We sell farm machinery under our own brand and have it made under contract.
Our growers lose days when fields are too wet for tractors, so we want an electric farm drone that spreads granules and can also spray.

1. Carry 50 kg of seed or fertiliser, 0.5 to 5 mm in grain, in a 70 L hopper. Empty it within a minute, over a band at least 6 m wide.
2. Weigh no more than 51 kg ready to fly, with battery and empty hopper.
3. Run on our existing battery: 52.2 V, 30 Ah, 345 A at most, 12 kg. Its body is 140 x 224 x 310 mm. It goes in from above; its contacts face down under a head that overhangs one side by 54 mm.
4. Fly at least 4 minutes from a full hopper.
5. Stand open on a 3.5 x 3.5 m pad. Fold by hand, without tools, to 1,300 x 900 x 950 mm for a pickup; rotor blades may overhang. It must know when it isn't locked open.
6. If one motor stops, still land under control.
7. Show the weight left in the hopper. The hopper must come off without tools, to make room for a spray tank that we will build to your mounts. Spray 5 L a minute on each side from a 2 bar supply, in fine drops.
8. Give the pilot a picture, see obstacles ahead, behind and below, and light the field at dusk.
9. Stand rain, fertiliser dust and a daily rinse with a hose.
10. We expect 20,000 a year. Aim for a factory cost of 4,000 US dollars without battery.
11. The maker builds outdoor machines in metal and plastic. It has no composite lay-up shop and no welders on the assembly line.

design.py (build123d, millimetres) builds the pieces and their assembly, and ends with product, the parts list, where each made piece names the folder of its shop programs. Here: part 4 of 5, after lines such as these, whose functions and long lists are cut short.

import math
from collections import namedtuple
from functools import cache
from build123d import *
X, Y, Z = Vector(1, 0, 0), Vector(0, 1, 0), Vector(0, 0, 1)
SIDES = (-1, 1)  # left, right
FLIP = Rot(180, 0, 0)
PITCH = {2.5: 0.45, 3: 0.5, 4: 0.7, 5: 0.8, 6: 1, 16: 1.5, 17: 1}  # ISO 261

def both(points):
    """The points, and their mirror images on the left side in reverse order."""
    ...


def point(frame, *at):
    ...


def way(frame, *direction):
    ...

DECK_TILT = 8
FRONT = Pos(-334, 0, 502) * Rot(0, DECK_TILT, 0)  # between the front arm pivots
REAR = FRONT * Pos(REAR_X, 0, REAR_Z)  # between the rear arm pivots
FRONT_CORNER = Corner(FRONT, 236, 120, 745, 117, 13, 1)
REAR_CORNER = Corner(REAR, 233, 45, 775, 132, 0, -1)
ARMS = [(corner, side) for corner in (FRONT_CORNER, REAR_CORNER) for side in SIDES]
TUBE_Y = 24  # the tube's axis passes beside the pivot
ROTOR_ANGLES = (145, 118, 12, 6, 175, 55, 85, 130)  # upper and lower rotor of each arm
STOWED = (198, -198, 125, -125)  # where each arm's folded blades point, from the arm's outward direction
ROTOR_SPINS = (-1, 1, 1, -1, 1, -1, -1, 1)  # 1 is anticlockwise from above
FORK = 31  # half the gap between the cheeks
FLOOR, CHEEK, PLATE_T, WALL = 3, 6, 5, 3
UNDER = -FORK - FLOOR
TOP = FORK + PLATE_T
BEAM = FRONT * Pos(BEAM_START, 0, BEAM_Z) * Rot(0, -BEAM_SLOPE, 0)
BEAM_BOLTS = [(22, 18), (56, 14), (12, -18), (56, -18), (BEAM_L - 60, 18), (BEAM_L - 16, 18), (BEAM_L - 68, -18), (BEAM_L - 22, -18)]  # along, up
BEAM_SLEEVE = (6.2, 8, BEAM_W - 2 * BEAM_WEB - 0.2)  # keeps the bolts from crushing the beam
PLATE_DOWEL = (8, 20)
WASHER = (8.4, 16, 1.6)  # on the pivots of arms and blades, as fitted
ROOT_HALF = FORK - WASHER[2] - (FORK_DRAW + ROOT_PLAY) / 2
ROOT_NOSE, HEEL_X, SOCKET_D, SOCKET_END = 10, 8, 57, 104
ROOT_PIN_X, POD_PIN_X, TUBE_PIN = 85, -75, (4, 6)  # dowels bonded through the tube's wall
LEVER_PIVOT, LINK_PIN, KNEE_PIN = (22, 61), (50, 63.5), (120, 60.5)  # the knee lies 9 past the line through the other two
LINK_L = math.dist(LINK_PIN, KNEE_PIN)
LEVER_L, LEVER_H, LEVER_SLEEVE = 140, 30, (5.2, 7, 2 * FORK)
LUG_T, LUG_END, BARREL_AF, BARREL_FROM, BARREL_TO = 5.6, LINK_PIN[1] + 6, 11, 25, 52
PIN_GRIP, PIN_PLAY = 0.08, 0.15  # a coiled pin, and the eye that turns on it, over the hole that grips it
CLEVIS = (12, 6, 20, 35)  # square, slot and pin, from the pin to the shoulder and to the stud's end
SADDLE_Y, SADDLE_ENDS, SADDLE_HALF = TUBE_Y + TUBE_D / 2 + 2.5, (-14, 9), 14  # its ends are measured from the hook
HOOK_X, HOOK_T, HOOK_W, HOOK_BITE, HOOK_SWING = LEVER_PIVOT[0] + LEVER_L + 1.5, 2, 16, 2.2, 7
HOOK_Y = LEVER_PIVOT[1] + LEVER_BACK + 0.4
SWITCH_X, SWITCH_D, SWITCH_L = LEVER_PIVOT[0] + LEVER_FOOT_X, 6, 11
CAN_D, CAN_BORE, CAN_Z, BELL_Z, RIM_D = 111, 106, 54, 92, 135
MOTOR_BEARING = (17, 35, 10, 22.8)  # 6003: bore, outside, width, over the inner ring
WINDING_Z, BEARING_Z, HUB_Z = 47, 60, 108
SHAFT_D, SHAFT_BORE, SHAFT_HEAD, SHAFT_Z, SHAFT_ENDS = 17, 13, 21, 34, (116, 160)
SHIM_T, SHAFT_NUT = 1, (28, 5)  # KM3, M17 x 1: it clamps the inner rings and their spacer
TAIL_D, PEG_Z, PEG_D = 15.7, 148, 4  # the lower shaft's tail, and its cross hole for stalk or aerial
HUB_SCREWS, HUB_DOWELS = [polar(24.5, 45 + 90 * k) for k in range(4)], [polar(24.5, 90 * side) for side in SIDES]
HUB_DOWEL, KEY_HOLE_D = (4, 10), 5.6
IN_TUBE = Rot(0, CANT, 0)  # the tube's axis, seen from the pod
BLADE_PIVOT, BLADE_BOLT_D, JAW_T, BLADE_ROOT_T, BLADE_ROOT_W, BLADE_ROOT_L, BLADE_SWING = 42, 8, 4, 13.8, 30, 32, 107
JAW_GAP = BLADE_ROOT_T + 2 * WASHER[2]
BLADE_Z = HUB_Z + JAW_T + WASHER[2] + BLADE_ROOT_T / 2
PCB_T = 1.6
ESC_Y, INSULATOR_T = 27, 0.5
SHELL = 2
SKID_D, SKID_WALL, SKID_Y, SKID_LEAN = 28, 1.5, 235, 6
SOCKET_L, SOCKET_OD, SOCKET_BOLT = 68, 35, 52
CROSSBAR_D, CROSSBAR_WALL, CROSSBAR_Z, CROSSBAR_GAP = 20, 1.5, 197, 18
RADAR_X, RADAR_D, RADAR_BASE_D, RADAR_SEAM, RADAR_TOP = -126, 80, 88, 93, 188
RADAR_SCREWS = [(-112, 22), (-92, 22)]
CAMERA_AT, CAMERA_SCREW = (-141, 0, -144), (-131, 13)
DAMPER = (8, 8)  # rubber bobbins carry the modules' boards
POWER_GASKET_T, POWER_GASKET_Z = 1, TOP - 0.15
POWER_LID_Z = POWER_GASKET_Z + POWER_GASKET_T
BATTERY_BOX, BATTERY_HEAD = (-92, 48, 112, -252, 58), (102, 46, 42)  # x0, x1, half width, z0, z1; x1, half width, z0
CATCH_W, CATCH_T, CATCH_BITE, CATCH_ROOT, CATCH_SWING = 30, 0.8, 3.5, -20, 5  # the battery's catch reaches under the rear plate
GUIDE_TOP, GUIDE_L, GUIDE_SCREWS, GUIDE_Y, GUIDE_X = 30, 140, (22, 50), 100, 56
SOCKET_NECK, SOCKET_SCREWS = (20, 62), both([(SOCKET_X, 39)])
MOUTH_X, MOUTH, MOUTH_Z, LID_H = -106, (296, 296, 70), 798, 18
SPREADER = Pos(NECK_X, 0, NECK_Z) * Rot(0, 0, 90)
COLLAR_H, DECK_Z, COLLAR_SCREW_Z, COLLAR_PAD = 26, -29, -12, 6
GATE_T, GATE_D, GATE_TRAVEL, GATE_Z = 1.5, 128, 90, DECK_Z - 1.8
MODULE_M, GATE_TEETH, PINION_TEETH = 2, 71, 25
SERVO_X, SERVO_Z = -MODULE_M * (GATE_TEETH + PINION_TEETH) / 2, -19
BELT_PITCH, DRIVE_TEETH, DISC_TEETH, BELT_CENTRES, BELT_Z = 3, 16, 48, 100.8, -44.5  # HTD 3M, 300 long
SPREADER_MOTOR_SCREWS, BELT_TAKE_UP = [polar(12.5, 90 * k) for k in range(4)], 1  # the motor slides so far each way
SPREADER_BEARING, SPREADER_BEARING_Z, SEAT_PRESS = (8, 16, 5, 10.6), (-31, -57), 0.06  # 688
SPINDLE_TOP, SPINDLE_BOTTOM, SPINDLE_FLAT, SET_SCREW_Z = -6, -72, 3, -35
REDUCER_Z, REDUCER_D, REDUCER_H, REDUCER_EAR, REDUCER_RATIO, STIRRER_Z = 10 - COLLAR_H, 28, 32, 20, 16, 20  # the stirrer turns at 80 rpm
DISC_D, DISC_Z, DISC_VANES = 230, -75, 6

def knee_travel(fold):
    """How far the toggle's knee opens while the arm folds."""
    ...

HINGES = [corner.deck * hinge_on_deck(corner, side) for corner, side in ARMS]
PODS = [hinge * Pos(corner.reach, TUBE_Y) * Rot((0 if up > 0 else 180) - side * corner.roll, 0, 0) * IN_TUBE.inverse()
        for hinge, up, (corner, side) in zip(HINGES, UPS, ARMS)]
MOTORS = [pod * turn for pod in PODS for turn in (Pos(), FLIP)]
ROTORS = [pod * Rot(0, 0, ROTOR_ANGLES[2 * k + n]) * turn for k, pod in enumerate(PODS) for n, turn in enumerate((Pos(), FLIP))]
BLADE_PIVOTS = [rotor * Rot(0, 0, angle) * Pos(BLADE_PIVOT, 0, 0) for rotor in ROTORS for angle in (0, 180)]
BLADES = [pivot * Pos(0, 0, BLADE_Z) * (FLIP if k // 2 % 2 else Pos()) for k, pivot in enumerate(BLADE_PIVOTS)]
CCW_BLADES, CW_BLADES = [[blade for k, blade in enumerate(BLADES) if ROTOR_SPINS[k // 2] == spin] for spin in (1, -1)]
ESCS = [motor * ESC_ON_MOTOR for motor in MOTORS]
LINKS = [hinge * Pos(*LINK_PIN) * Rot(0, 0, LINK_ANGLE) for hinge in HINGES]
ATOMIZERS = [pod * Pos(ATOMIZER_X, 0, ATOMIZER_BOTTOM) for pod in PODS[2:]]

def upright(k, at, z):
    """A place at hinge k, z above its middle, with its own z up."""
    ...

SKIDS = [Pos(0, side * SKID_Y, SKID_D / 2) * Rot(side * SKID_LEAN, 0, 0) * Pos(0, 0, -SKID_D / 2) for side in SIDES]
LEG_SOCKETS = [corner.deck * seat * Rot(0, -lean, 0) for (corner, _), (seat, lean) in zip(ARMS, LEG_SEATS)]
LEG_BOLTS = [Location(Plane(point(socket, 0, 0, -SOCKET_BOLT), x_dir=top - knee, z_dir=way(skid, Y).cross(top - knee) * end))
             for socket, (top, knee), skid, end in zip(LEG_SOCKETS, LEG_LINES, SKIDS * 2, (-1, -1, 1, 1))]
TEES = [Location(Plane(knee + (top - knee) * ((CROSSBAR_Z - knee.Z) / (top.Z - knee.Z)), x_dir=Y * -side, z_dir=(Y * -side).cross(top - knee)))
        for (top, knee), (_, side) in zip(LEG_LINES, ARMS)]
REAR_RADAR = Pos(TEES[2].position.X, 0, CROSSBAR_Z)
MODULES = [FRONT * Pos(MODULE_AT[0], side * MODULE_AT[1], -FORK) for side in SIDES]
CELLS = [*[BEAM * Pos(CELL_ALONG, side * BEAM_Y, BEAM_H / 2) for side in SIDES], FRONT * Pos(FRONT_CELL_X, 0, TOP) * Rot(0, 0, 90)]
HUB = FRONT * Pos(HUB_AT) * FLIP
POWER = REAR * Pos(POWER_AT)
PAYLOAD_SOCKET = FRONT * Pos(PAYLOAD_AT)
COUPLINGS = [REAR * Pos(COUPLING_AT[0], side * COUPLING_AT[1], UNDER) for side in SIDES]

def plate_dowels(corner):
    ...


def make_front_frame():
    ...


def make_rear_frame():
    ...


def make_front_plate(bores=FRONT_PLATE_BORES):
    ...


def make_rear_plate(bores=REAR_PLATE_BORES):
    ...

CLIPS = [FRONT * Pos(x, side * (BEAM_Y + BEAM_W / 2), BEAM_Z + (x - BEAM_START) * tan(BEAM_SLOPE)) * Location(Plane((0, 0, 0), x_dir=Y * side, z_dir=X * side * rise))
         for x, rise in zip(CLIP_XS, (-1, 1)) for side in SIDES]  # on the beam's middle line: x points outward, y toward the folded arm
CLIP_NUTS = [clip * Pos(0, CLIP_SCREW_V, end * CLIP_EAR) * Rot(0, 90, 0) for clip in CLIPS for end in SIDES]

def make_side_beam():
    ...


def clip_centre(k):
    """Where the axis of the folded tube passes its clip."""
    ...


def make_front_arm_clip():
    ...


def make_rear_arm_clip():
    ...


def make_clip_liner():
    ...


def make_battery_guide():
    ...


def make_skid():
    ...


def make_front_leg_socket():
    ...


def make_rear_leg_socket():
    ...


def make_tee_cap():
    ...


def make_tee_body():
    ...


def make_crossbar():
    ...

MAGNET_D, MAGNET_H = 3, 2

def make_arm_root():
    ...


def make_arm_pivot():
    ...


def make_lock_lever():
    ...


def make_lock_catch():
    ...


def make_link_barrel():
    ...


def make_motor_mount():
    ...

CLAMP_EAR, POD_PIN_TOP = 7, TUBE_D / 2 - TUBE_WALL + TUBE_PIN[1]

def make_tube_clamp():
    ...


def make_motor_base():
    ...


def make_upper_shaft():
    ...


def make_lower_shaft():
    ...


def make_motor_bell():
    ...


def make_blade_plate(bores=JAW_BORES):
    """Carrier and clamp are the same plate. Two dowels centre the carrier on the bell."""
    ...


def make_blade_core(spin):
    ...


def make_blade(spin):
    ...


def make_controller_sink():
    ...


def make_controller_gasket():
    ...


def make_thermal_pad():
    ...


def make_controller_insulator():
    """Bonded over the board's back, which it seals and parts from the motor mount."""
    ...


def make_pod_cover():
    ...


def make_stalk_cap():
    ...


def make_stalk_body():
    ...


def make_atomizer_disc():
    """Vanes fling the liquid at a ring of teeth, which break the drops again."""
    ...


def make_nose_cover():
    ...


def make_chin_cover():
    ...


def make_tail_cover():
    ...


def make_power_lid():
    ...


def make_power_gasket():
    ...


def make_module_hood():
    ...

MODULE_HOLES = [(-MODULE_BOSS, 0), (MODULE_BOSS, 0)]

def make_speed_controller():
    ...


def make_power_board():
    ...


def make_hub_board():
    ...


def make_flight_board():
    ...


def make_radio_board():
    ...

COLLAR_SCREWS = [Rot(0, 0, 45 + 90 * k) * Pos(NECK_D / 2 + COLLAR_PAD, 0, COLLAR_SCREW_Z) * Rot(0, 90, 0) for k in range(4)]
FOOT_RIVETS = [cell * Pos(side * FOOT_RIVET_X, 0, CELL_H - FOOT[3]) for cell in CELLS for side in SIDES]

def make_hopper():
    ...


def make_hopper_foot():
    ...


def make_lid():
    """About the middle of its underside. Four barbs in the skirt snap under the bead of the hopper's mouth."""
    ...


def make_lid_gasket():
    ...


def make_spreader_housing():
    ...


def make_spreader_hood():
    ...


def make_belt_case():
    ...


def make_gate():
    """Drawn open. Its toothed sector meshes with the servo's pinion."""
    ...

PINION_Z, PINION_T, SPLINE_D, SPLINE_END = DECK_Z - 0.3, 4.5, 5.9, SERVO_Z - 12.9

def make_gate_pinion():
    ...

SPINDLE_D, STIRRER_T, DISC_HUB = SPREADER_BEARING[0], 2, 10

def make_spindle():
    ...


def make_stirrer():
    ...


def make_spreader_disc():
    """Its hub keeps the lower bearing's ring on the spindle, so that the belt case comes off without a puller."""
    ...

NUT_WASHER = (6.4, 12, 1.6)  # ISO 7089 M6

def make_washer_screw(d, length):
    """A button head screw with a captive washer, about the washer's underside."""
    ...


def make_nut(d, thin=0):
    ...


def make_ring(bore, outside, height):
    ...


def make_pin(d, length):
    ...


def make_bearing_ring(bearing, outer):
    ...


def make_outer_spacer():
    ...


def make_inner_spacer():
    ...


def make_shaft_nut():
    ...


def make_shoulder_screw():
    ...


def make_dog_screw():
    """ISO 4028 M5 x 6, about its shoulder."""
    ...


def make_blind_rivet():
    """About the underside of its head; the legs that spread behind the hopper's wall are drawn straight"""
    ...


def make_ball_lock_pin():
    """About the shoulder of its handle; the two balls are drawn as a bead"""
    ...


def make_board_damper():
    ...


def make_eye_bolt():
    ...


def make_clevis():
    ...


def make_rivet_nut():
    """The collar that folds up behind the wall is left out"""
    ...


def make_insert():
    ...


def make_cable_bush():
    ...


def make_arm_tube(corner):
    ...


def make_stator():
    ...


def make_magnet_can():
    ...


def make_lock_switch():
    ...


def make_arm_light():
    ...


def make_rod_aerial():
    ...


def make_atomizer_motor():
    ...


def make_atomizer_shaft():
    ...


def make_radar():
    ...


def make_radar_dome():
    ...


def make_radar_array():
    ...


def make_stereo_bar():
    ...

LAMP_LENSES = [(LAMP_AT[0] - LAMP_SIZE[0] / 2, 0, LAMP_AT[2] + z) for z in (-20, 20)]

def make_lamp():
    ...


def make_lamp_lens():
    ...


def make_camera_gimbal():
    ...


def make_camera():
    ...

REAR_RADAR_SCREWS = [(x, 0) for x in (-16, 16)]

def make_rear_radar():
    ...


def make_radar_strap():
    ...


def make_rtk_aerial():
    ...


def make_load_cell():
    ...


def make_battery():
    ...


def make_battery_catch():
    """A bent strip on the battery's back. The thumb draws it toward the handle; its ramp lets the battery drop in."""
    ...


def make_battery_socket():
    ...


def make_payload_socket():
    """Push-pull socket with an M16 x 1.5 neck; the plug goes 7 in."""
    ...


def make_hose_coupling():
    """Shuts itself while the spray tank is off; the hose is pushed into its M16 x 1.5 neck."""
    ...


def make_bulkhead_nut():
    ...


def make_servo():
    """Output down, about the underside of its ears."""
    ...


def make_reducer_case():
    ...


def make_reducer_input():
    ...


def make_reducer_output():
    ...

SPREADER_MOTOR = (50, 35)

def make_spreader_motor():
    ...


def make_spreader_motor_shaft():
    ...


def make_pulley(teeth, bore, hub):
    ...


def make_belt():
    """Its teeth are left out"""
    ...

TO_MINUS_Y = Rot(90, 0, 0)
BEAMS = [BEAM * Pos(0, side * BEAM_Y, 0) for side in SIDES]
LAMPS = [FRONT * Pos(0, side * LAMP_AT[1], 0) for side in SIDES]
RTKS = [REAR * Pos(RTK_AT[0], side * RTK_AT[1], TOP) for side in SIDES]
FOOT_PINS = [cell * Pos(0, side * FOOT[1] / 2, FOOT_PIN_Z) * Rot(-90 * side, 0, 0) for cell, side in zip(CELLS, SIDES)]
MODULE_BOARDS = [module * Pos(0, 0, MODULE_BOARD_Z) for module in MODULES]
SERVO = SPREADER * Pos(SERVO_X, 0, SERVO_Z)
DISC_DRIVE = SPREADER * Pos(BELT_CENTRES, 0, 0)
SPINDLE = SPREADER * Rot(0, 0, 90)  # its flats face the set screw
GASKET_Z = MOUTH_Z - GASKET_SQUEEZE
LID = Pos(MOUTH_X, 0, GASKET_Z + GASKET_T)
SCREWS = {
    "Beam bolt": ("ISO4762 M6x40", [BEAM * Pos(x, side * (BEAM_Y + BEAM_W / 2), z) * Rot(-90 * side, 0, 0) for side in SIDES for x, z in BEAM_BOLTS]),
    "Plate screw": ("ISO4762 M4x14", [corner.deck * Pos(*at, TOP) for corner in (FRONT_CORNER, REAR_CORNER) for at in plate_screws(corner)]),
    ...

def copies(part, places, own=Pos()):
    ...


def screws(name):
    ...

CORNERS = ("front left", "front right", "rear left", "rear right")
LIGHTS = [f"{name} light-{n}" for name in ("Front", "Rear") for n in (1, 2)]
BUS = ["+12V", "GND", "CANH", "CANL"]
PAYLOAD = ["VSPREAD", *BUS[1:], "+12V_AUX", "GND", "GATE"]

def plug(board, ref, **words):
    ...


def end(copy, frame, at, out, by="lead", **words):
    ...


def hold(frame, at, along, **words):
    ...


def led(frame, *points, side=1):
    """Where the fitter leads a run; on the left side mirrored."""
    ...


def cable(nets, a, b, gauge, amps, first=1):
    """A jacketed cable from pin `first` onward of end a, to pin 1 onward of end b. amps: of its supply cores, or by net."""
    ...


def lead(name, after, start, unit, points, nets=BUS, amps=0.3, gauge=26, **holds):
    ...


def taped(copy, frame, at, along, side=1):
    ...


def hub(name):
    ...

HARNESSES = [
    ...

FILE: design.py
    lead("rear radar", "@power board", plug("Power board-1", "J3"), end("Rear radar-1", REAR_RADAR, (12, 36, 30), Y),
         [250, *led(REAR, (74, 70, 8), (72, 110, -14), (54, 122, -24), (46, 123, -42), (80, 128, -75)), "upper", 121, "middle", 121, "lower", 180, *led(REAR_RADAR, (0, 150, 34))], amps=0.35,
         **{name: hold(LEG_SOCKETS[3], (0, -SKID_D / 2 - 2, z), -Z, tie="Skid-2") for name, z in (("upper", -100), ("middle", -220), ("lower", -340))}),
    lead("radar", "Radar base-1", hub("radar"), end("Radar base-1", FRONT, (-84, 0, -16), X), [85, *led(FRONT, (-56, -10, -64), (-70, 0, -40))], BUS + BUS[:2], 0.5),
    lead("stereo camera", "Radar base-1", hub("stereo"), end("Stereo camera-1", FRONT, (-140.5, -32, -41), X), [115, *led(FRONT, (-56, -36, -64), (-100, -33, -44))]),
    lead("camera", "Radar base-1", hub("camera"), end("Camera gimbal-1", FRONT, (-122, 12, -58), X), [90, *led(FRONT, (-56, 14, -64))], amps=0.45),
    lead("front load cell", "Load cell-3", hub("cell"), end("Load cell-3", CELLS[2], (0, 0, 0), -Z), [235, *led(FRONT, (-6, 90, -62), (-9, 120, -42), (-6, 112, -18), (4, 20, -5))]),
    lead("payload socket", "Radar base-1", hub("payload") | {"amps": 7}, end("Payload socket-1", PAYLOAD_SOCKET, (0, 0, 12), Z), [130, *led(FRONT, (-2, 30, -80), (-26, 28, -72))], PAYLOAD, {"VSPREAD": 5.8, "GND": 5.8, "+12V_AUX": 1.5}, 20),
    {"name": "spreader", "after": "Spreader disc-1",
     "ends": {"plug": end("Payload socket-1", PAYLOAD_SOCKET, (0, 0, -14), -Z, "push-pull 7", amps=7, after="@hopper"), "motor": end("Spreader motor-1", DISC_DRIVE, (0, SPREADER_MOTOR[0] / 2, 1), Y),
              "servo": end("Gate servo-1", SPREADER, (-BELT_CENTRES, 10, 1), Y)},
     "holds": {"y": taped("Hopper-1", Pos(), (-178, 0, 205), (2, 0, -1)) | {"after": "Hopper-1"}},
     "runs": [{"via": ["plug", 280, *led(Pos(), (-350, 30, 295), (-270, 5, 268)), "y"], "cover": "sleeve"},
              *[{"via": ["y", length, *led(Pos(), (-145, 30, 185), (-120, 92, 168), side=side), unit], "cover": "sleeve"} for side, unit, length in zip(SIDES, ("servo", "motor"), (180, 170))]],
     "cables": [cable(PAYLOAD[:4], "plug", "motor", 20, 5.8), cable(PAYLOAD[4:], "plug", "servo", 22, 1.5, 5)]}]


if __name__ == "__main__":
    assembly = Compound(children=[
        FRONT * make_front_frame(),  # Front frame-1
        REAR * make_rear_frame(),  # Rear frame-1
        FRONT * Pos(0, 0, FORK) * make_front_plate(),  # Front plate-1
        REAR * Pos(0, 0, FORK) * make_rear_plate(),  # Rear plate-1
        *copies(make_pin(*PLATE_DOWEL), [corner.deck * Pos(*at, TOP - PLATE_DOWEL[1]) for corner in (FRONT_CORNER, REAR_CORNER) for at in plate_dowels(corner)]),  # Plate dowel
        *copies(make_side_beam(), BEAMS),  # Side beam
        *copies(make_ring(*BEAM_SLEEVE), [beam * Pos(x, BEAM_SLEEVE[2] / 2, z) for beam in BEAMS for x, z in BEAM_BOLTS], TO_MINUS_Y),  # Beam sleeve
        *copies(make_rivet_nut(), CLIP_NUTS),  # Rivet nut
        *copies(make_front_arm_clip(), CLIPS[:2]),  # Front arm clip
        *copies(make_rear_arm_clip(), CLIPS[2:]),  # Rear arm clip
        *copies(make_clip_liner(), [clip * Pos(clip_centre(k)) for k, clip in enumerate(CLIPS)]),  # Clip liner
        *copies(make_battery_guide(), [REAR * Pos(0, 0, GUIDE_TOP - GUIDE_L / 2) * turn for turn in (FLIP, Pos())]),  # Battery guide
        *copies(make_load_cell(), CELLS),  # Load cell
        *copies(make_skid(), SKIDS),  # Skid
        *copies(make_front_leg_socket(), LEG_SOCKETS[:2]),  # Front leg socket
        *copies(make_rear_leg_socket(), LEG_SOCKETS[2:]),  # Rear leg socket
        *copies(make_nut(4), LEG_BOLTS, Pos(0, 0, -SOCKET_OD / 2) * FLIP),  # Leg nut
        *copies(make_tee_cap(), TEES),  # Tee cap
        *copies(make_tee_body(), TEES),  # Tee body
        *copies(make_crossbar(), TEES[::2], Pos(CROSSBAR_GAP, 0, 0)),  # Crossbar
        *copies(make_arm_root(), HINGES),  # Arm root
        *copies(make_arm_tube(FRONT_CORNER), HINGES[:2]),  # Front arm tube
        *copies(make_arm_tube(REAR_CORNER), HINGES[2:]),  # Rear arm tube
        *copies(make_pin(*TUBE_PIN), [hinge * Pos(ROOT_PIN_X, TUBE_Y) * turn for hinge in HINGES for turn in (Pos(), FLIP)], Pos(0, 0, SOCKET_D / 2 - TUBE_PIN[1])),  # Root pin
        *copies(make_pin(*TUBE_PIN), PODS, IN_TUBE * Pos(POD_PIN_X, 0, POD_PIN_TOP - TUBE_PIN[1])),  # Pod pin
        *copies(make_pin(MAGNET_D, MAGNET_H), HINGES, Pos(SWITCH_X, SADDLE_Y + 0.6) * Rot(-90, 0, 0)),  # Lock magnet
        *copies(make_lock_catch(), HINGES),  # Lock catch
        *copies(make_lock_switch(), HINGES),  # Lock sensor
        *copies(make_arm_pivot(), [upright(k, (0, 0), TOP) for k in range(4)]),  # Arm pivot
        *copies(make_ring(*WASHER), [upright(k, (0, 0), z) for k in range(4) for z in (-ROOT_HALF - WASHER[2], ROOT_HALF)]),  # Pivot spacer
        *copies(make_washer_screw(5, 12), [upright(k, (0, 0), -FORK - CHEEK) for k in range(4)], FLIP),  # Pivot screw
        *copies(make_lock_lever(), HINGES, Pos(*LEVER_PIVOT)),  # Lock lever
        *copies(make_ring(*LEVER_SLEEVE), HINGES, Pos(*LEVER_PIVOT, -FORK)),  # Lever sleeve
        *copies(make_clevis(), LINKS),  # Link clevis
        *copies(make_link_barrel(), LINKS),  # Link barrel
        *copies(make_eye_bolt(), LINKS, Pos(LINK_L, 0, 0)),  # Link eye
        *copies(make_nut(5, thin=2.7), LINKS, Pos(BARREL_TO, 0, 0) * Rot(0, 90, 0)),  # Link nut
        *copies(make_nut(6, thin=3.2), LINKS, Pos(BARREL_FROM, 0, 0) * Rot(0, -90, 0)),  # Clevis nut
        *copies(make_pin(CLEVIS[1] + PIN_GRIP, CLEVIS[0]), LINKS, Pos(0, 0, -CLEVIS[0] / 2)),  # Link pin
        *copies(make_pin(5 + PIN_GRIP, LEVER_H), HINGES, Pos(*KNEE_PIN, -LEVER_H / 2)),  # Knee pin
        *copies(make_motor_mount(), PODS),  # Motor mount
        *copies(make_tube_clamp(), PODS, IN_TUBE),  # Tube clamp
        *copies(make_motor_base(), MOTORS),  # Motor base
        *copies(make_upper_shaft(), MOTORS[::2]),  # Upper shaft
        *copies(make_lower_shaft(), MOTORS[1::2]),  # Lower shaft
        *copies(make_stator(), MOTORS),  # Stator
        *copies(make_magnet_can(), ROTORS),  # Magnet can
        *copies(make_motor_bell(), ROTORS),  # Motor bell
        *copies(make_bearing_ring(MOTOR_BEARING, False), [motor * Pos(0, 0, z) for motor in MOTORS for z in (BEARING_Z, HUB_Z - MOTOR_BEARING[2])]),  # Motor bearing inner
        *copies(make_bearing_ring(MOTOR_BEARING, True), [motor * Pos(0, 0, z) for motor in MOTORS for z in (BEARING_Z, HUB_Z - MOTOR_BEARING[2])]),  # Motor bearing outer
        *copies(make_outer_spacer(), MOTORS, Pos(0, 0, BEARING_Z + MOTOR_BEARING[2])),  # Outer spacer
        *copies(make_inner_spacer(), MOTORS, Pos(0, 0, BEARING_Z + MOTOR_BEARING[2])),  # Inner spacer
        *copies(make_ring(17.3, 22.5, SHIM_T), MOTORS, Pos(0, 0, HUB_Z)),  # Bearing shim
        *copies(make_shaft_nut(), MOTORS, Pos(0, 0, HUB_Z + SHIM_T)),  # Shaft nut
        *copies(make_pin(*HUB_DOWEL), [rotor * Pos(at) for rotor in ROTORS for at in HUB_DOWELS], Pos(0, 0, HUB_Z + JAW_T - HUB_DOWEL[1])),  # Hub dowel
        *copies(make_blade_plate(), ROTORS, Pos(0, 0, HUB_Z)),  # Blade carrier
        *copies(make_ring(4.3, 6.8, JAW_GAP), [rotor * Pos(at) for rotor in ROTORS for at in HUB_SCREWS], Pos(0, 0, HUB_Z + JAW_T)),  # Clamp spacer
        *copies(make_blade_plate(), ROTORS, Pos(0, 0, HUB_Z + JAW_T + JAW_GAP)),  # Blade clamp
        *copies(make_blade(1), CCW_BLADES),  # Rotor blade CCW
        *copies(make_blade(-1), CW_BLADES),  # Rotor blade CW
        *copies(make_blade_core(1), CCW_BLADES),  # Blade core CCW
        *copies(make_blade_core(-1), CW_BLADES),  # Blade core CW
        *copies(make_ring(*WASHER), [pivot * Pos(0, 0, z) for pivot in BLADE_PIVOTS for z in (HUB_Z + JAW_T, BLADE_Z + BLADE_ROOT_T / 2)]),  # Blade washer
        *copies(make_shoulder_screw(), BLADE_PIVOTS, Pos(0, 0, HUB_Z)),  # Blade bolt
        *copies(make_ring(*NUT_WASHER), BLADE_PIVOTS, Pos(0, 0, HUB_Z) * FLIP),  # Blade nut washer
        *copies(make_nut(6), BLADE_PIVOTS, Pos(0, 0, HUB_Z - NUT_WASHER[2]) * FLIP),  # Blade nut
        *copies(make_controller_insulator(), ESCS, Pos(0, 0, -INSULATOR_T)),  # Controller insulator
        *copies(make_speed_controller(), ESCS),  # Speed controller
        *copies(make_controller_gasket(), ESCS, Pos(0, 0, PCB_T)),  # Controller gasket
        *copies(make_thermal_pad(), ESCS, Pos(0, 0, PCB_T)),  # Thermal pad

        *copies(make_controller_sink(), ESCS, Pos(0, 0, PCB_T)),  # Controller sink
        *copies(make_pod_cover(), MOTORS),  # Pod cover
        *copies(make_arm_light(), PODS[:2], IN_TUBE),  # Front light
        *copies(make_arm_light(), PODS[2:], IN_TUBE),  # Rear light
        *copies(make_rod_aerial(), PODS[:2]),  # Rod aerial
        *copies(make_dog_screw(), PODS[:2], Pos(0, TAIL_D / 2, -PEG_Z) * Rot(-90, 0, 0)),  # Aerial screw
        *copies(make_stalk_cap(), PODS[2:]),  # Stalk cap
        *copies(make_stalk_body(), PODS[2:]),  # Stalk body
        *copies(make_atomizer_motor(), ATOMIZERS),  # Atomizer motor
        *copies(make_atomizer_shaft(), ATOMIZERS),  # Atomizer shaft
        *copies(make_atomizer_disc(), ATOMIZERS),  # Atomizer disc
        *copies(make_module_hood(), MODULES),  # Module hood
        *copies(make_board_damper(), [board * Pos(*at, PCB_T) for board in MODULE_BOARDS for at in MODULE_HOLES]),  # Board damper
        MODULE_BOARDS[0] * make_flight_board(),  # Flight board-1
        MODULE_BOARDS[1] * make_radio_board(),  # Radio board-1
        HUB * make_hub_board(),  # Hub board-1
        POWER * make_power_board(),  # Power board-1
        FRONT * make_radar(),  # Radar base-1
        FRONT * make_radar_array(),  # Radar array-1
        FRONT * make_radar_dome(),  # Radar dome-1
        FRONT * make_stereo_bar(),  # Stereo camera-1
        *copies(make_lamp(), LAMPS),  # Lamp
        *copies(make_lamp_lens(), [lamp * Pos(at) for lamp in LAMPS for at in LAMP_LENSES], Pos(4, 0, 0) * Rot(0, -90, 0)),  # Lamp lens
        FRONT * make_camera_gimbal(),  # Camera gimbal-1
        FRONT * Pos(CAMERA_AT) * Rot(0, -DECK_TILT, 0) * make_camera(),  # Camera-1
        FRONT * make_nose_cover(),  # Nose cover-1
        FRONT * make_chin_cover(),  # Chin cover-1
        PAYLOAD_SOCKET * make_payload_socket(),  # Payload socket-1
        *copies(make_hose_coupling(), COUPLINGS),  # Hose coupling
        *copies(make_bulkhead_nut(), [*[at * Pos(0, 0, FLOOR) for at in COUPLINGS], PAYLOAD_SOCKET * Pos(0, 0, SHELL)]),  # Bulkhead nut
        REAR * Pos(0, 0, POWER_GASKET_Z) * make_power_gasket(),  # Power gasket-1
        REAR * Pos(0, 0, POWER_LID_Z) * make_power_lid(),  # Power lid-1
        REAR * make_tail_cover(),  # Tail cover-1
        *copies(make_rtk_aerial(), RTKS),  # RTK aerial
        *copies(make_cable_bush(), RTKS, Pos(0, 0, -PLATE_T)),  # Cable bush
        REAR_RADAR * make_rear_radar(),  # Rear radar-1
        REAR_RADAR * make_radar_strap(),  # Radar strap-1
        REAR * make_battery_socket(),  # Battery socket-1
        REAR * make_battery(),  # Battery-1
        REAR * make_battery_catch(),  # Battery catch-1
        Pos() * make_hopper(),  # Hopper-1
        *copies(make_hopper_foot(), CELLS),  # Hopper foot
        *copies(make_blind_rivet(), FOOT_RIVETS),  # Foot rivet
        *copies(make_ball_lock_pin(), FOOT_PINS),  # Hopper pin
        LID * make_lid(),  # Hopper lid-1
        Pos(MOUTH_X, 0, GASKET_Z) * make_lid_gasket(),  # Lid gasket-1
        SPREADER * make_spreader_housing(),  # Spreader housing-1
        *copies(make_insert(), [SPREADER * at for at in COLLAR_SCREWS]),  # Collar insert
        *copies(make_spreader_hood(), [SPREADER * Rot(0, 0, turn) for turn in (0, 180)]),  # Spreader hood
        SPREADER * make_belt_case(),  # Belt case-1
        SPREADER * Pos(0, 0, GATE_Z) * make_gate(),  # Gate-1
        SPREADER * Pos(SERVO_X, 0, 0) * make_gate_pinion(),  # Gate pinion-1
        SERVO * make_servo(),  # Gate servo-1
        SPREADER * Pos(SERVO_X, 0, SPLINE_END) * make_ring(3, SPLINE_D, 10.85),  # Servo output-1
        DISC_DRIVE * Pos(0, 0, -COLLAR_H) * make_spreader_motor(),  # Spreader motor-1
        DISC_DRIVE * Rot(0, 0, 90) * make_spreader_motor_shaft(),  # Spreader motor shaft-1
        DISC_DRIVE * make_pulley(DRIVE_TEETH, 5, 13),  # Drive pulley-1
        SPREADER * make_pulley(DISC_TEETH, SPINDLE_D, 18),  # Disc pulley-1
        *copies(make_pin(3, 4), [DISC_DRIVE * Pos(0, 2, SET_SCREW_Z), SPREADER * Pos(0, SPINDLE_FLAT, SET_SCREW_Z)], Rot(-90, 0, 0)),  # Pulley screw
        SPREADER * make_belt(),  # Belt-1
        SPINDLE * make_spindle(),  # Spindle-1
        *copies(make_bearing_ring(SPREADER_BEARING, False), [SPREADER * Pos(0, 0, z) for z in SPREADER_BEARING_Z]),  # Spindle bearing inner
        *copies(make_bearing_ring(SPREADER_BEARING, True), [SPREADER * Pos(0, 0, z) for z in SPREADER_BEARING_Z]),  # Spindle bearing outer
        SPREADER * Pos(0, 0, 3 - COLLAR_H) * make_ring(SPINDLE_D, 22, 7),  # Spindle seal-1
        SPREADER * Pos(0, 0, REDUCER_Z) * make_reducer_case(),  # Reducer case-1
        SPINDLE * make_reducer_input(),  # Reducer input-1
        SPINDLE * make_reducer_output(),  # Reducer output-1
        SPINDLE * Pos(0, 0, STIRRER_Z) * make_stirrer(),  # Stirrer-1
        SPINDLE * make_spreader_disc(),  # Spreader disc-1
        *copies(make_washer_screw(4, 10), [SPREADER * Pos(0, 0, STIRRER_Z + STIRRER_T), SPREADER * Pos(0, 0, DISC_Z) * FLIP]),  # Spindle screw
        *screws("Beam bolt"),  # Beam bolt
        *screws("Plate screw"),  # Plate screw
        *screws("Tongue screw"),  # Tongue screw
        *screws("Socket screw"),  # Socket screw
        *screws("Leg bolt"),  # Leg bolt
        *screws("Tee screw"),  # Tee screw
        *screws("Crossbar screw"),  # Crossbar screw
        *screws("Clip screw"),  # Clip screw
        *screws("Guide screw"),  # Guide screw
        *screws("Cell screw"),  # Cell screw
        *screws("Lever bolt"),  # Lever bolt
        *screws("Clamp screw"),  # Clamp screw
        *screws("Motor screw"),  # Motor screw
        *screws("Carrier screw"),  # Carrier screw
        *screws("Controller screw"),  # Controller screw
        *screws("Pod screw"),  # Pod screw
        *screws("Stalk screw"),  # Stalk screw
        *screws("Atomizer screw"),  # Atomizer screw
        *screws("Power board screw"),  # Power board screw
        *screws("Power lid screw"),  # Power lid screw
        *screws("Board screw"),  # Board screw
        *screws("Shelf screw"),  # Shelf screw
        *screws("Radar screw"),  # Radar screw
        *screws("Camera screw"),  # Camera screw
        *screws("Strap screw"),  # Strap screw
        *screws("RTK screw"),  # RTK screw
        *screws("Cover screw"),  # Cover screw
        *screws("Chin screw"),  # Chin screw
        *screws("Collar screw"),  # Collar screw
        *screws("Drive screw"),  # Drive screw
        *screws("Reducer screw"),  # Reducer screw
        *screws("Servo screw"),  # Servo screw
        *screws("Pinion screw"),  # Pinion screw
        *screws("Case screw"),  # Case screw
        *screws("Hood screw"),  # Hood screw
    ])

    def each(name, count):
        return [f"{name}-{n + 1}" for n in range(count)]

    def of(k, *names, per=1):
        """The copies of these pieces that belong to the k-th arm, motor or blade."""
        return [f"{name}-{per * k + n + 1}" for name in names for n in range(per)]

    def put(names, frame=None, direction=Z, travel=60):
        step = {"put": [names] if isinstance(names, str) else names}
        return step | {"from": way(frame, direction), "travel": travel} if frame else step

    def drive_in(name, k=0, per=None):
        """Steps that drive the k-th set of these screws, one step for each direction."""
        standard, places = SCREWS[name]
        steps = {}
        for n in range(k * per, (k + 1) * per) if per else range(len(places)):
            key = tuple(round(v, 3) + 0 for v in way(places[n], Z))
            steps.setdefault(key, put([], places[n], Z, float(standard.split("x")[1]) + 25))["put"].append(f"{name}-{n + 1}")
        return list(steps.values())

    def group(name, steps, frame, direction=Z, travel=100):
        return [{"group": name, "steps": steps}, put("@" + name, frame, direction, travel)]

    def made(material, finish, *names):
        return {name: {"folder": name.lower().replace(" ", "_"), "material": material, "finish": finish} for name in names}

    def unit(bought, grams, finish="black plastic", material="PC", threads=()):
        return {"bought": bought, "grams": grams, "finish": finish, "material": material, "threads": list(threads)}

    def tapped(d, places, along, male=False):
        return [{"male": male, "d": d, "pitch": PITCH[d], "from": Vector(at), "to": Vector(at) + along} for at in places]

    def hinge(name, parent, frame, axis=Z, **words):
        return {"name": name, "type": "hinge", "on": parent, "moves": name, "at": frame.position, "axis": way(frame, axis), **words}

    ROTOR_NAMES = [f"{corner} {deck} rotor" for corner in CORNERS for deck in ("upper", "lower")]
    BLADE_NAMES = [f"{rotor} blade {n}" for rotor in ROTOR_NAMES for n in (1, 2)]
    BLADE_COPIES, CORE_COPIES = [[f"{piece} {'CCW' if ROTOR_SPINS[b // 2] > 0 else 'CW'}-{2 * (b // 4) + b % 2 + 1}" for b in range(16)] for piece in ("Rotor blade", "Blade core")]
    ATOMIZER_NAMES = ("left atomizer", "right atomizer")
    TUBES = each("Front arm tube", 2) + each("Rear arm tube", 2)
    SHAFTS = [f"{deck} shaft-{k + 1}" for k in range(4) for deck in ("Upper", "Lower")]
    ARM_CLIPS = each("Front arm clip", 2) + each("Rear arm clip", 2)
    SOCKETS = each("Front leg socket", 2) + each("Rear leg socket", 2)
    MOTOR = "frameless brushless outrunner motor 10033, 48 rpm/V, 52 V 4000 W"
    RADAR = "rotating phased-array radar with scan motor, 12 V 12 W, CAN"
    CAMERA = "camera with H.264 encoder, USB video and tilt gimbal motor, 12 V 5 W"
    LAMP = "twin LED spot lamp 12 V 8 W"
    ATOMIZER = "sealed brushless atomizer motor with driver and drip valve, 52 V 90 W, 10000 rpm"
    DISC_MOTOR = "sealed brushless motor with driver, 52 V 300 W, 0.65 N m at 3900 rpm"  # 1 kg/s off the disc at 1300 rpm takes 1.7 N m
    REDUCER = "sealed planetary gearbox, 28 mm, 16:1, 2 N m, hollow input"
    GATE_SERVO = "waterproof servo, standard case, digital, 270 deg, 3.2 N m, 12 V"
    BATTERY = "lithium flight battery 14S 52.2 V 30 Ah with protection board, thermistor, CAN gauge, floating contacts, power switch and spring clip"
    BLACK = "#1d1e20 paint"

    def motor_steps(m):
        motor = MOTORS[m]
        inner, outer = of(m, "Motor bearing inner", per=2), of(m, "Motor bearing outer", per=2)
        base, stator, bell, can, spacer, washer, nut = of(m, "Motor base", "Stator", "Motor bell", "Magnet can", "Outer spacer", "Bearing shim", "Shaft nut")
        return [*group(f"stator {m + 1}", [put(base), put(SHAFTS[m], motor, -Z, 140), put(stator, motor, Z, 120)], motor),
                *drive_in("Motor screw", m, 4),
                *group(f"bell {m + 1}", [put(bell), put(of(m, "Hub dowel", per=2), motor), put(can, motor, -Z), put([inner[0], outer[0]], motor), put([spacer, *of(m, "Inner spacer")], motor), put([inner[1], outer[1]], motor)], motor, Z, 120),
                put(washer, motor), put(nut, motor),
                *group(f"board {m + 1}", [put(of(m, "Speed controller")), put(of(m, "Controller insulator"), ESCS[m], -Z)], ESCS[m]),
                *group(f"case {m + 1}", [put(of(m, "Controller sink")), put(of(m, "Controller gasket", "Thermal pad"), ESCS[m], -Z)], ESCS[m]), *drive_in("Controller screw", m, 4)]

    def arm_steps(k):
        at, pod, link = HINGES[k], PODS[k], LINKS[k]
        pins, spacers = of(k, "Root pin", per=2), of(k, "Pivot spacer", per=2)
        steps = [put(of(k, "Arm root")), put(spacers[0], FRONT, -Z), put(spacers[1], FRONT), put(TUBES[k], at, X), put(pins[0], at), put(pins[1], at, -Z),
                 put(of(k, "Motor mount"), pod * IN_TUBE, -Z), put(of(k, "Tube clamp"), pod * IN_TUBE), put(of(k, "Pod pin"), pod * IN_TUBE), *drive_in("Clamp screw", k, 4),
                 put(of(k, "Lock catch"), at, Y), put(of(k, "Lock sensor"), at, Y), *motor_steps(2 * k), *motor_steps(2 * k + 1), put(LIGHTS[k], pod * IN_TUBE, -Z),
                 *group(f"link {k + 1}", [put(of(k, "Link eye")), put(of(k, "Link nut"), link, -X), put(of(k, "Link barrel"), link, -X),
                                          *group(f"clevis {k + 1}", [put(of(k, "Link clevis")), put(of(k, "Clevis nut"), link, X)], link, -X)], at, Y),
                 put(of(k, "Link pin"), at), *group(f"lever {k + 1}", [put(of(k, "Lock lever")), put(of(k, "Lock magnet"), at, -Y)], at, Y), put(of(k, "Knee pin", "Lever sleeve"), at)]
        return group(f"arm {k + 1}", steps, FRONT)

    def rotor_steps(m):
        rotor, washers = ROTORS[m], of(m, "Blade washer", per=4)
        blades = [step for b in (2 * m, 2 * m + 1) for step in group(f"blade {b + 1}", [put(CORE_COPIES[b]), put(BLADE_COPIES[b], rotor)], rotor)]
        steps = [put(of(m, "Blade carrier")), put(washers[::2] + of(m, "Clamp spacer", per=4), rotor), *blades, put(washers[1::2], rotor),
                 put(of(m, "Blade clamp"), rotor), put(of(m, "Blade bolt", per=2), rotor), *[put(of(m, name, per=2), rotor, -Z) for name in ("Blade nut washer", "Blade nut")]]
        return [*group(f"rotor {m + 1}", steps, rotor, Z, 70), *drive_in("Carrier screw", m, 4)]

    def atomizer_steps(n):
        pod = PODS[2 + n]
        steps = [put(of(n, "Atomizer motor", "Atomizer shaft")), put(of(n, "Atomizer disc"), pod, -Z), *drive_in("Atomizer screw", n, 1)]
        return [put(of(n, "Stalk body"), pod, Y), *group(f"atomizer {n + 1}", steps, pod, -Y), put(of(n, "Stalk cap"), pod, -Y), *drive_in("Stalk screw", n, 4)]

    def beam_steps(n):
        sleeves = [put(of(2 * n + k, "Beam sleeve", per=4), BEAM, X * end, 100) for k, end in enumerate(SIDES)]
        return group(f"beam {n + 1}", [put(of(n, "Side beam")), *sleeves, put(of(n, "Rivet nut", per=2) + of(n + 2, "Rivet nut", per=2), CLIPS[n], X)], FRONT, Z, 120)

    def skid_steps(n):
        steps = [put(of(n, "Skid"))]
        for k in (n, n + 2):
            steps += [put(SOCKETS[k], LEG_SOCKETS[k], Z, 80), *drive_in("Leg bolt", k, 1), put(of(k, "Leg nut"), LEG_BOLTS[k], -Z, 20)]
        return group(f"skid {n + 1}", steps, FRONT, -Z)

    SPINDLE_BEARINGS = [of(n, "Spindle bearing inner", "Spindle bearing outer") for n in (0, 1)]
    spreader_steps = [
        put("Spreader housing-1"), *[put(of(k, "Collar insert"), SPREADER * at, Z, 20) for k, at in enumerate(COLLAR_SCREWS)],
        # The upper bearing is pressed onto the spindle by its inner ring, then into the housing by its outer ring. The seal follows, over a sleeve that covers the flat.
        *group("spindle", [put("Spindle-1"), put(SPINDLE_BEARINGS[0], SPREADER)], SPREADER, -Z), put("Spindle seal-1", SPREADER),
        put(["Spreader motor-1", "Spreader motor shaft-1"], SPREADER), *drive_in("Drive screw"),
        put(["Gate servo-1", "Servo output-1"], SPREADER), *drive_in("Servo screw"),
        put("Gate-1", SPREADER, -Z), put("Gate pinion-1", SPREADER, -Z), *drive_in("Pinion screw"),
        put(["Drive pulley-1", "Disc pulley-1"], SPREADER, -Z), put(each("Pulley screw", 2), SPREADER, Y, 80),
        {"put": ["Belt-1"], "in_place": "wound"},  # slipped over the pulleys, and tightened by sliding the motor
        *group("belt case", [put("Belt case-1"), put(SPINDLE_BEARINGS[1], SPREADER)], SPREADER, -Z), *drive_in("Case screw"),
        put(of(0, "Reducer case", "Reducer input", "Reducer output"), SPREADER), *drive_in("Reducer screw"),
        put("Stirrer-1", SPREADER), put("Spindle screw-1", SPREADER), put("Spreader disc-1", SPREADER, -Z), put("Spindle screw-2", SPREADER, -Z),
        put(each("Spreader hood", 2), SPREADER), *drive_in("Hood screw"), put("Hopper-1", SPREADER), *drive_in("Collar screw"),
        *[put(names, cell, -Z, 20) for n, cell in enumerate(CELLS) for names in (of(n, "Hopper foot"), of(n, "Foot rivet", per=2))],
        *group("lid", [put("Hopper lid-1"), put("Lid gasket-1", LID, -Z)], LID)]

    def stowed(*arms):
        pose = {}
        for m in (2 * k + n for k in arms for n in (0, 1)):
            turn = (STOWED[m // 2] - ROTOR_ANGLES[m]) % 360
            swing = 90 if turn < 180 else -90
            pose |= {ROTOR_NAMES[m]: ROTOR_SPINS[m] * (turn % 180 - 90), BLADE_NAMES[2 * m]: swing, BLADE_NAMES[2 * m + 1]: -swing}
        return pose

    def folded(*arms, share=1):
        return {f"{CORNERS[k]} toggle": share * math.floor(10 * knee_travel(ARMS[k][0].fold)) / 10 for k in arms}

    def catches(angle, *arms):
        return {f"{CORNERS[k]} catch": angle for k in arms}

    def running(turns):
        return {name: 360 * turns for name in (*ROTOR_NAMES, *ATOMIZER_NAMES, "spreader disc")}

    product = {
        "name": "Coaxial agricultural drone with spreader",
        "yearly": 20000,
        "pieces": {
            **made("aluminium A380", BLACK, "Front frame", "Rear frame", "Front leg socket", "Rear leg socket", "Arm root", "Lock lever", "Motor mount", "Tube clamp",
                   "Motor bell", "Controller sink", "Module hood"),
            **made("aluminium A380", "aluminium", "Motor base"),
            **made("aluminium 6061-T6", "black anodised", "Front plate", "Rear plate", "Side beam", "Link barrel"),
            **made("aluminium 6061-T6", BLACK, "Skid", "Crossbar"),
            **made("aluminium 6061-T6", "aluminium", "Outer spacer", "Inner spacer"),
            **{name: {"folder": "blade_plate", "material": "aluminium 7075-T6", "finish": "black anodised"} for name in ("Blade carrier", "Blade clamp")},
            **made("aluminium 6063-T6", "black anodised", "Battery guide", "Hopper foot"),
            **made("aluminium 5052-H32", "black anodised", "Power lid"),
            **made("stainless steel 303", "stainless steel", "Upper shaft", "Lower shaft", "Spindle"),
            **made("stainless steel 304", "stainless steel", "Gate", "Stirrer"),
            **made("alloy steel 42CrMo4", "zinc steel", "Arm pivot"),
            **made("PA6-GF30", "#3a3a3d plastic", "Rotor blade CCW", "Rotor blade CW", "Blade core CCW", "Blade core CW"),
            **made("PA6-GF30", "black plastic", "Front arm clip", "Rear arm clip", "Tee cap", "Tee body", "Stalk cap", "Stalk body", "Radar strap", "Spreader housing", "Spreader hood", "Belt case"),
            **made("PA6-GF30", "#85878a plastic", "Spreader disc"),
            **made("acetal (POM)", "black plastic", "Atomizer disc", "Gate pinion"),
            **made("PA6", "black plastic", "Lock catch"),
            **made("PC V0", "black plastic", "Controller insulator"),
            **made("silicone", "black rubber", "Controller gasket"),
            **made("ASA", "#9a9da6 plastic", "Nose cover", "Tail cover"),
            **made("ASA", "#434347 plastic", "Chin cover", "Pod cover"),
            **made("HDPE", "#efe9e6 plastic", "Hopper"),
            **made("ASA", "#c9c9cf plastic", "Hopper lid"),
            **made("rubber EPDM", "black rubber", "Clip liner", "Power gasket"),
            **made("foam", "black rubber", "Lid gasket"),
            **made("FR4", "green plastic", "Speed controller", "Power board", "Hub board", "Flight board", "Radio board"),
            # Machine screws without a lock nut carry a thread-locking patch, which their standard's name doesn't say
            **{name: {"bought": standard, "finish": "stainless steel", "material": "stainless steel 304"} for name, standard in {
                **{name: standard for name, (standard, _) in SCREWS.items()},
                "Leg nut": "ISO10511 M4", "Blade nut": "ISO7040 M6", "Link nut": "ISO4035 M5", "Clevis nut": "ISO4035 M6",
                "Root pin": "ISO2338 4x6", "Pod pin": "ISO2338 4x6", "Hub dowel": "ISO2338 4x10", "Plate dowel": "ISO2338 8x20", "Blade nut washer": "ISO7089 M6"}.items()},
            # All bearings are sealed (2RS), the motors' with C3 play, the spindle's stainless; their shafts (h6, and k5 at the spindle's upper one) are drawn at nominal size
            **{f"Motor bearing {ring}": {"bought": "BEARING 6003"} for ring in ("inner", "outer")},
            **{f"Spindle bearing {ring}": {"bought": "BEARING 688"} for ring in ("inner", "outer")},
            "Pivot spacer": unit("nylon thrust washer 8.4 x 16 x 1.6", 0.3, "white plastic", "PA6"),
            "Blade washer": unit("self-adhesive polyurethane friction washer 8.4 x 16, from 2 mm sheet", 0.3, "black rubber", "TPU"),  # drawn a fifth thinner, as the shoulder screw squeezes it
            "Beam sleeve": unit("spacer sleeve 6.2 x 8 x 25.8", 4.2, "stainless steel", "stainless steel 304"),
            "Lever sleeve": unit("spacer sleeve 5.2 x 7 x 62", 8.4, "stainless steel", "stainless steel 304"),
            "Link pin": unit("coiled pin ISO 8750 6 x 12", 1.7, "stainless steel", "stainless steel 420"),  # both are drawn solid, with a quarter of their oversize
            "Knee pin": unit("coiled pin ISO 8750 5 x 30", 3, "stainless steel", "stainless steel 420"),
            "Link clevis": unit("clevis 6 x 12 with M6 stud", 19, "stainless steel", "stainless steel 303", tapped(6, [(CLEVIS[2], 0, 0)], X * (CLEVIS[3] - CLEVIS[2]), male=True)),
            "Rivet nut": unit("blind rivet nut M4, flat head, sheet 0.5-3, steel", 1.4, "zinc steel", "cold-heading steel C10C", tapped(4, [(0, 0, -5.5)], Z * -4.5)),
            "Collar insert": {"bought": "INSERT M5x5"},
            "Cable bush": unit("ribbed nylon cable bush for a 12 mm hole, bore 10", 0.3, material="PA6"),
            "Lock magnet": {"bought": "MAGNET 3x2"},
            "Front arm tube": unit("roll-wrapped carbon fibre tube 50 x 1.5 x 647, drilled", 230, "#2a2a2c plastic", "carbon fibre"),
            "Rear arm tube": unit("roll-wrapped carbon fibre tube 50 x 1.5 x 677, drilled", 240, "#2a2a2c plastic", "carbon fibre"),
            "Link eye": unit("eye bolt DIN 444 M5 x 30, eye reamed for a running fit", 8, "stainless steel", "stainless steel 304", tapped(5, [(-14, 0, 0)], X * -16, male=True)),
            "Blade bolt": unit("shoulder screw 8 x 25, M6, ISO 7379, 12.9", 17.5, "blackened steel", "alloy steel 42CrMo4", tapped(6, [(0, 0, 0)], Z * -11, male=True)),
            "Pulley screw": unit("set screw ISO 4026 M3 x 4", 0.2, "stainless steel", "stainless steel 304", tapped(3, [(0, 0, 4)], Z * -4, male=True)),
            "Bearing shim": unit("bearing shim 17 x 22.5 x 1", 1.2, "stainless steel", "stainless spring steel 301"),
            "Shaft nut": unit("self-locking bearing nut KM3, M17 x 1", 13, "zinc steel", "steel C45", tapped(SHAFT_D, [(0, 0, 0)], Z * SHAFT_NUT[1])),
            "Clamp spacer": unit("aluminium spacer 4.3 x 6.8 x 17", 1, "black anodised", "aluminium 7075-T6"),
            "Aerial screw": unit("set screw with dog point ISO 4028 M5 x 6", 0.6, "stainless steel", "stainless steel 304", tapped(5, [(0, 0, 4.75)], Z * -4.75, male=True)),
            "Thermal pad": unit("self-adhesive thermal pad 5 W/mK, 68 x 10, from 1 mm sheet", 2, "grey plastic", "silicone"),  # drawn as squeezed
            "Board damper": unit("silicone vibration bobbin 8 x 8, M3 male and female", 1.5, "black rubber", "silicone",
                                 tapped(3, [(0, 0, 0)], Z * 5.5) + tapped(3, [(0, 0, DAMPER[1])], Z * 6, male=True)),
            "Foot rivet": unit("load-spreading blind rivet 4.8, grip 4-8", 1.2, "aluminium", "aluminium 5052-H32"),
            "Hopper pin": unit("ball lock pin 5 x 25", 14, "stainless steel", "stainless steel 303"),
            "Reducer case": unit(REDUCER, 85, "stainless steel", "stainless steel 304"),
            "Reducer input": unit(REDUCER, 10, "stainless steel", "stainless steel 420"),
            "Reducer output": unit(REDUCER, 10, "stainless steel", "stainless steel 420", tapped(4, [(0, 0, STIRRER_Z + STIRRER_T)], Z * -11)),
            **{name: unit(f"button head screw M{d} x {length} with captive washer and thread-locking patch", grams, "stainless steel", "stainless steel 304", tapped(d, [(0, 0, 0)], Z * (1 - length), male=True))
               for name, d, length, grams in (("Pivot screw", 5, 12, 3.4), ("Spindle screw", 4, 10, 2.2))},
            "Stator": unit(MOTOR, 760, "copper", "electrical steel M270-35A"),
            "Magnet can": unit(MOTOR, 400, BLACK, "mild steel S235"),
            "Lock sensor": unit("potted magnetic reed switch 6 x 11, 12 V", 2),
            "Front light": unit("potted navigation light, red LED, 12 V 1 W", 12, "#d9532a plastic"),
            "Rear light": unit("potted navigation light, green LED, 12 V 1 W", 12, "#2f8f5a plastic"),
            "Rod aerial": unit("rod aerial 2.4 and 5.8 GHz with SMA socket", 35, threads=tapped(5, [(0, TAIL_D / 2, -PEG_Z)], Y * 3.6)),
            "RTK aerial": unit("RTK GNSS aerial with receiver and compass, 12 V 1 W, CAN", 55, "#b4b6bd plastic", threads=tapped(3, [(-12, 0, 0), (12, 0, 0)], Z * 8)),
            "Atomizer motor": unit(ATOMIZER, 194, material="aluminium 6061-T6"),
            "Atomizer shaft": unit(ATOMIZER, 6, "stainless steel", "stainless steel 316", tapped(3, [(0, 0, -10)], Z * 8)),
            "Radar base": unit(RADAR, 380, "#3b3c42 plastic", threads=tapped(4, [(*at, -FORK) for at in both(RADAR_SCREWS)], Z * 10)),
            "Radar array": unit(RADAR, 90, "green plastic"),
            "Radar dome": unit(RADAR, 60, "#9a9da6 plastic"),
            "Rear radar": unit("rear and downward radar 12 V 4 W, CAN", 180, threads=tapped(4, [(*at, 0.5) for at in REAR_RADAR_SCREWS], Z * 10)),
            "Stereo camera": unit("stereo camera bar with depth processor, 12 V 3 W, obstacle distances on CAN", 85),
            "Camera gimbal": unit(CAMERA, 170, "#2e2f33 plastic", threads=tapped(4, [(*at, UNDER) for at in both([CAMERA_SCREW])], Z * -10)),
            "Camera": unit(CAMERA, 60, "#2e2f33 plastic"),
            "Lamp": unit(LAMP, 90, material="aluminium A380"),
            "Lamp lens": unit(LAMP, 1, "chrome"),
            "Load cell": unit("digital tension and compression load cell with eye, 100 kg, 12 V, CAN", 55, "black anodised", "aluminium 6061-T6"),
            "Battery": unit(BATTERY, 11977, "#3c383d plastic"),
            "Battery catch": unit(BATTERY, 23, "stainless steel", "stainless spring steel 301") | {"flexible": True},
            "Battery socket": unit("flanged blade socket 60 V 350 A with four signal pins", 205, material="PBT-GF30 V0", threads=tapped(3, [(*at, POWER_GASKET_Z) for at in SOCKET_SCREWS], Z * -7)),
            "Payload socket": unit("sealed 7-way push-pull socket with leads, 60 V 7 A", 20, "chrome", "brass C360", tapped(16, [(0, 0, 0)], Z * 12, male=True)),
            "Hose coupling": unit("valved bulkhead quick coupling for 8 mm hose", 7, material="acetal (POM)", threads=tapped(16, [(0, 0, 0)], Z * 12, male=True)),
            "Bulkhead nut": unit("flat nut M16 x 1.5", 3, "chrome", "brass C360", tapped(16, [(0, 0, 0)], Z * 3)),
            "Gate servo": unit(GATE_SERVO, 62),
            "Servo output": unit(GATE_SERVO, 1.7, "stainless steel", "stainless steel 303", tapped(3, [(0, 0, 0)], Z * 8)),
            "Spreader motor": unit(DISC_MOTOR, 210, BLACK, "aluminium 6061-T6", tapped(3, SPREADER_MOTOR_SCREWS, Z * 7)),
            "Spreader motor shaft": unit(DISC_MOTOR, 7, "stainless steel", "stainless steel 420"),
            "Drive pulley": unit("flanged toothed wheel with long hub for a 9 mm HTD 3M belt, 16 teeth, bore 5", 7, "aluminium", "aluminium 6061-T6", tapped(3, [(0, 2.5, SET_SCREW_Z)], Y * 4)),
            "Disc pulley": unit("flanged toothed wheel with long hub for a 9 mm HTD 3M belt, 48 teeth, bore 8", 58, "aluminium", "aluminium 6061-T6", tapped(3, [(0, 4, SET_SCREW_Z)], Y * 5)),
            "Belt": unit("timing belt HTD 3M, 9 mm wide, 300 long", 7, "black rubber", "rubber CR"),
            "Spindle seal": unit("shaft seal 8 x 22 x 7 A", 4, "black rubber", "rubber NBR"),
        },
        "bodies": {
            "frame": ["Front frame-1"],
            **{f"{corner} arm": [
                TUBES[k], LIGHTS[k], *SHAFTS[2 * k:2 * k + 2], *of(k, "Arm root", "Lock catch", "Lock sensor", "Motor mount", "Tube clamp", "Pod pin"),
                *of(k, "Root pin", "Motor base", "Stator", "Inner spacer", "Bearing shim", "Shaft nut", "Pivot spacer", "Pod cover", per=2),
                *of(k, "Speed controller", "Controller sink", "Controller gasket", "Controller insulator", "Thermal pad", per=2),
                *of(k, "Clamp screw", "Motor bearing inner", "Pod screw", per=4), *of(k, "Motor screw", "Controller screw", per=8),
                *(of(k, "Rod aerial", "Aerial screw") if k < 2 else of(k - 2, "Stalk cap", "Stalk body", "Atomizer motor") + of(k - 2, "Stalk screw", per=4))] for k, corner in enumerate(CORNERS)},
            **{f"{corner} lever": of(k, "Lock lever", "Knee pin", "Lock magnet") for k, corner in enumerate(CORNERS)},
            **{f"{corner} toggle": of(k, "Link barrel", "Link clevis", "Clevis nut", "Link eye", "Link nut", "Link pin") for k, corner in enumerate(CORNERS)},
            **{name: [*of(m, "Motor bell", "Magnet can", "Outer spacer", "Blade carrier", "Blade clamp"), *of(m, "Motor bearing outer", "Hub dowel", "Blade bolt", "Blade nut washer", "Blade nut", per=2),
                      *of(m, "Carrier screw", "Clamp spacer", "Blade washer", per=4)] for m, name in enumerate(ROTOR_NAMES)},
            **{name: pair for name, *pair in zip(BLADE_NAMES, BLADE_COPIES, CORE_COPIES)},
            **{name: of(n, "Atomizer shaft", "Atomizer disc", "Atomizer screw") for n, name in enumerate(ATOMIZER_NAMES)},
            "spreader disc": ["Spindle-1", "Disc pulley-1", "Pulley screw-2", "Reducer input-1", "Spreader disc-1", "Spindle screw-2", *each("Spindle bearing inner", 2)],
            "stirrer": ["Reducer output-1", "Stirrer-1", "Spindle screw-1"],
            "spreader motor": ["Spreader motor shaft-1", "Drive pulley-1", "Pulley screw-1"],
            "gate": ["Gate-1"],
            "gate servo": ["Servo output-1", "Gate pinion-1", "Pinion screw-1"],
            "camera tilt": ["Camera-1"],
            "radar scan": ["Radar array-1"],
            "battery": ["Battery-1"],
            "battery catch": ["Battery catch-1"],
        },
        "joins": [
            *[[f"Arm root-{k + 1}", other, "glue"] for k in range(4) for other in (TUBES[k], *of(k, "Root pin", "Pivot spacer", per=2))],
            *[[f"Lock catch-{k + 1}", other, "glue"] for k in range(4) for other in (TUBES[k], *of(k, "Lock sensor"))],
            *[[*of(k, "Lock magnet", "Lock lever"), "glue"] for k in range(4)],
            *[[dowel, frame, "press"] for n, frame in enumerate(("Front frame-1", "Rear frame-1")) for dowel in of(n, "Plate dowel", per=2)],
            *[[dowel, f"Motor bell-{m + 1}", "press"] for m in range(8) for dowel in of(m, "Hub dowel", per=2)],
            *[[*of(k, "Pod pin", "Tube clamp"), "glue"] for k in range(4)],
            *[[f"Clip liner-{k + 1}", clip, "glue"] for k, clip in enumerate(ARM_CLIPS)],
            *[[nut, f"Side beam-{k % 2 + 1}", "crimp"] for k in range(4) for nut in of(k, "Rivet nut", per=2)],  # upset behind the wall like a blind rivet
            *[[bush, "Rear plate-1", "press"] for bush in each("Cable bush", 2)],
            *[[insert, "Spreader housing-1", "press"] for insert in each("Collar insert", 4)],  # knurled, and melted in
            *[[other, TUBES[k], how] for k in range(4) for other, how in ((f"Tube clamp-{k + 1}", "clamp"), (LIGHTS[k], "glue"))],
            *[[*of(k, *pair), "press"] for k in range(4) for pair in (("Link pin", "Link clevis"), ("Knee pin", "Lock lever"))],
            *[[SHAFTS[m], f"Motor base-{m + 1}", "press"] for m in range(8)],
            *[[*of(m, *pair), "glue"] for m in range(8) for pair in (("Stator", "Motor base"), ("Magnet can", "Motor bell"), ("Controller insulator", "Speed controller"),
                                                                     ("Controller gasket", "Controller sink"), ("Thermal pad", "Controller sink"))],
            *[[ring, f"Motor bell-{m + 1}", "press"] for m in range(8) for ring in of(m, "Motor bearing outer", per=2)],
            *[[*pair, "overmould"] for pair in zip(BLADE_COPIES, CORE_COPIES)],
            *[[washer, plate, "glue"] for m in range(8) for washer, plate in zip(of(m, "Blade washer", per=4), of(m, "Blade carrier", "Blade clamp") * 2)],
            *[[f"Stalk cap-{n + 1}", other, "clamp"] for n in (0, 1) for other in (f"Lower shaft-{n + 3}", f"Atomizer motor-{n + 1}")],
            *[[f"Tee cap-{k + 1}", f"Skid-{k % 2 + 1}", "clamp"] for k in range(4)],
            *[[sleeve, f"Side beam-{n + 1}", "glue"] for n in (0, 1) for sleeve in of(n, "Beam sleeve", per=8)],
            ["Radar strap-1", "Crossbar-2", "clamp"],
            ["Battery socket-1", "Power board-1", "solder"],
            *[[*of(n, "Hopper foot", "Load cell"), "rests"] for n in range(3)],
            *[[rivet, "Hopper-1", "crimp"] for rivet in each("Foot rivet", 6)],
            *[[*of(n, "Hopper pin", "Hopper foot"), "snap"] for n in (0, 1)],
            ["Lid gasket-1", "Hopper lid-1", "glue"],
            ["Hopper lid-1", "Hopper-1", "snap"],
            ["Spindle bearing outer-1", "Spreader housing-1", "press"],
            ["Spindle bearing outer-2", "Belt case-1", "press"],
            ["Spindle bearing inner-1", "Spindle-1", "press"],
            ["Spindle seal-1", "Spreader housing-1", "press"],
        ],

        "joints": [
            # The open arm is held by its toggle, past centre, and the lever by its catch. The clip holds the folded arm, and with it the open toggle.
            *[hinge(f"{name} arm", "frame", HINGES[k], -Z, range=[0, ARMS[k][0].fold]) for k, name in enumerate(CORNERS)],
            *[hinge(f"{name} lever", "frame", HINGES[k] * Pos(*LEVER_PIVOT), holds_by=of(k, "Lock catch", "Lock lever")) for k, name in enumerate(CORNERS)],
            *[hinge(f"{name} toggle", f"{name} lever", HINGES[k] * Pos(*KNEE_PIN), range=[0, *folded(k).values()], holds_by=[f"Clip liner-{k + 1}", TUBES[k]],
                    after=stowed(k % 2, k % 2 + 2) | catches(HOOK_SWING, k % 2, k) | (folded(k - 2) if k > 1 else {})) for k, name in enumerate(CORNERS)],
            *[hinge(name, f"{CORNERS[m // 2]} arm", PODS[m // 2] * Pos(0, 0, (-1) ** m * BELL_Z), Z * ROTOR_SPINS[m]) for m, name in enumerate(ROTOR_NAMES)],
            *[hinge(name, ROTOR_NAMES[b // 2], BLADES[b], range=[-BLADE_SWING, BLADE_SWING], holds_by=[f"Blade washer-{2 * b + 1}", BLADE_COPIES[b]]) for b, name in enumerate(BLADE_NAMES)],
            *[hinge(name, f"{CORNERS[2 + n]} arm", ATOMIZERS[n], -Z) for n, name in enumerate(ATOMIZER_NAMES)],
            hinge("spreader disc", "frame", SPREADER * Pos(0, 0, BELT_Z)),
            hinge("stirrer", "frame", SPREADER * Pos(0, 0, REDUCER_Z + REDUCER_H)),
            hinge("spreader motor", "frame", DISC_DRIVE * Pos(0, 0, DECK_Z)),
            hinge("gate", "frame", SPREADER * Pos(0, 0, GATE_Z), range=[0, GATE_TRAVEL]),
            hinge("gate servo", "frame", SERVO),
            hinge("camera tilt", "frame", FRONT * Pos(CAMERA_AT), -Y, range=[-15, 90]),
            hinge("radar scan", "frame", FRONT * Pos(RADAR_X, 0, RADAR_SEAM)),
            {"name": "battery", "type": "slide", "on": "frame", "moves": "battery", "at": REAR.position, "axis": way(REAR, Z), "range": [0, 300], "comes_out": True,
             "after": {"battery catch": CATCH_SWING}, "holds_by": "hand"},  # lifted out by its handle; let go, it drops back onto the guides
            hinge("battery catch", "battery", REAR * Pos(BATTERY_BOX[1] + CATCH_T / 2, 0, CATCH_ROOT), -Y, range=[0, CATCH_SWING], flexes="Battery catch-1"),
        ],
        "limbs": [{"name": f"{name} catch", "of": f"Lock catch-{k + 1}", "box": [[HOOK_X - 5, SADDLE_Y + 2, -HOOK_W], [HOOK_X + 5, HOOK_Y + 11, HOOK_W]],
                   "at": point(HINGES[k], HOOK_X, SADDLE_Y + 2, 0), "axis": way(HINGES[k], -Z), "range": [0, HOOK_SWING]} for k, name in enumerate(CORNERS)],
        "stops": [{"joint": "battery", "at": 0, "between": ["Battery-1", "Battery guide-1"]}],
        "loops": [{"between": [f"{name} toggle", f"{name} arm"], "at": LINKS[k].position, "axis": way(FRONT, Z)} for k, name in enumerate(CORNERS)],
        "couples": [{"follows": "spreader motor", "drive": "spreader disc", "between": ["Drive pulley-1", "Disc pulley-1"], "belt": "Belt-1"},
                    {"follows": "stirrer", "drive": "spreader disc", "ratio": 1 / REDUCER_RATIO, "between": ["Reducer output-1", "Reducer input-1"], "unit": True},
                    {"follows": "gate servo", "drive": "gate", "ratio": -GATE_TEETH / PINION_TEETH, "between": ["Gate pinion-1", "Gate-1"]}],
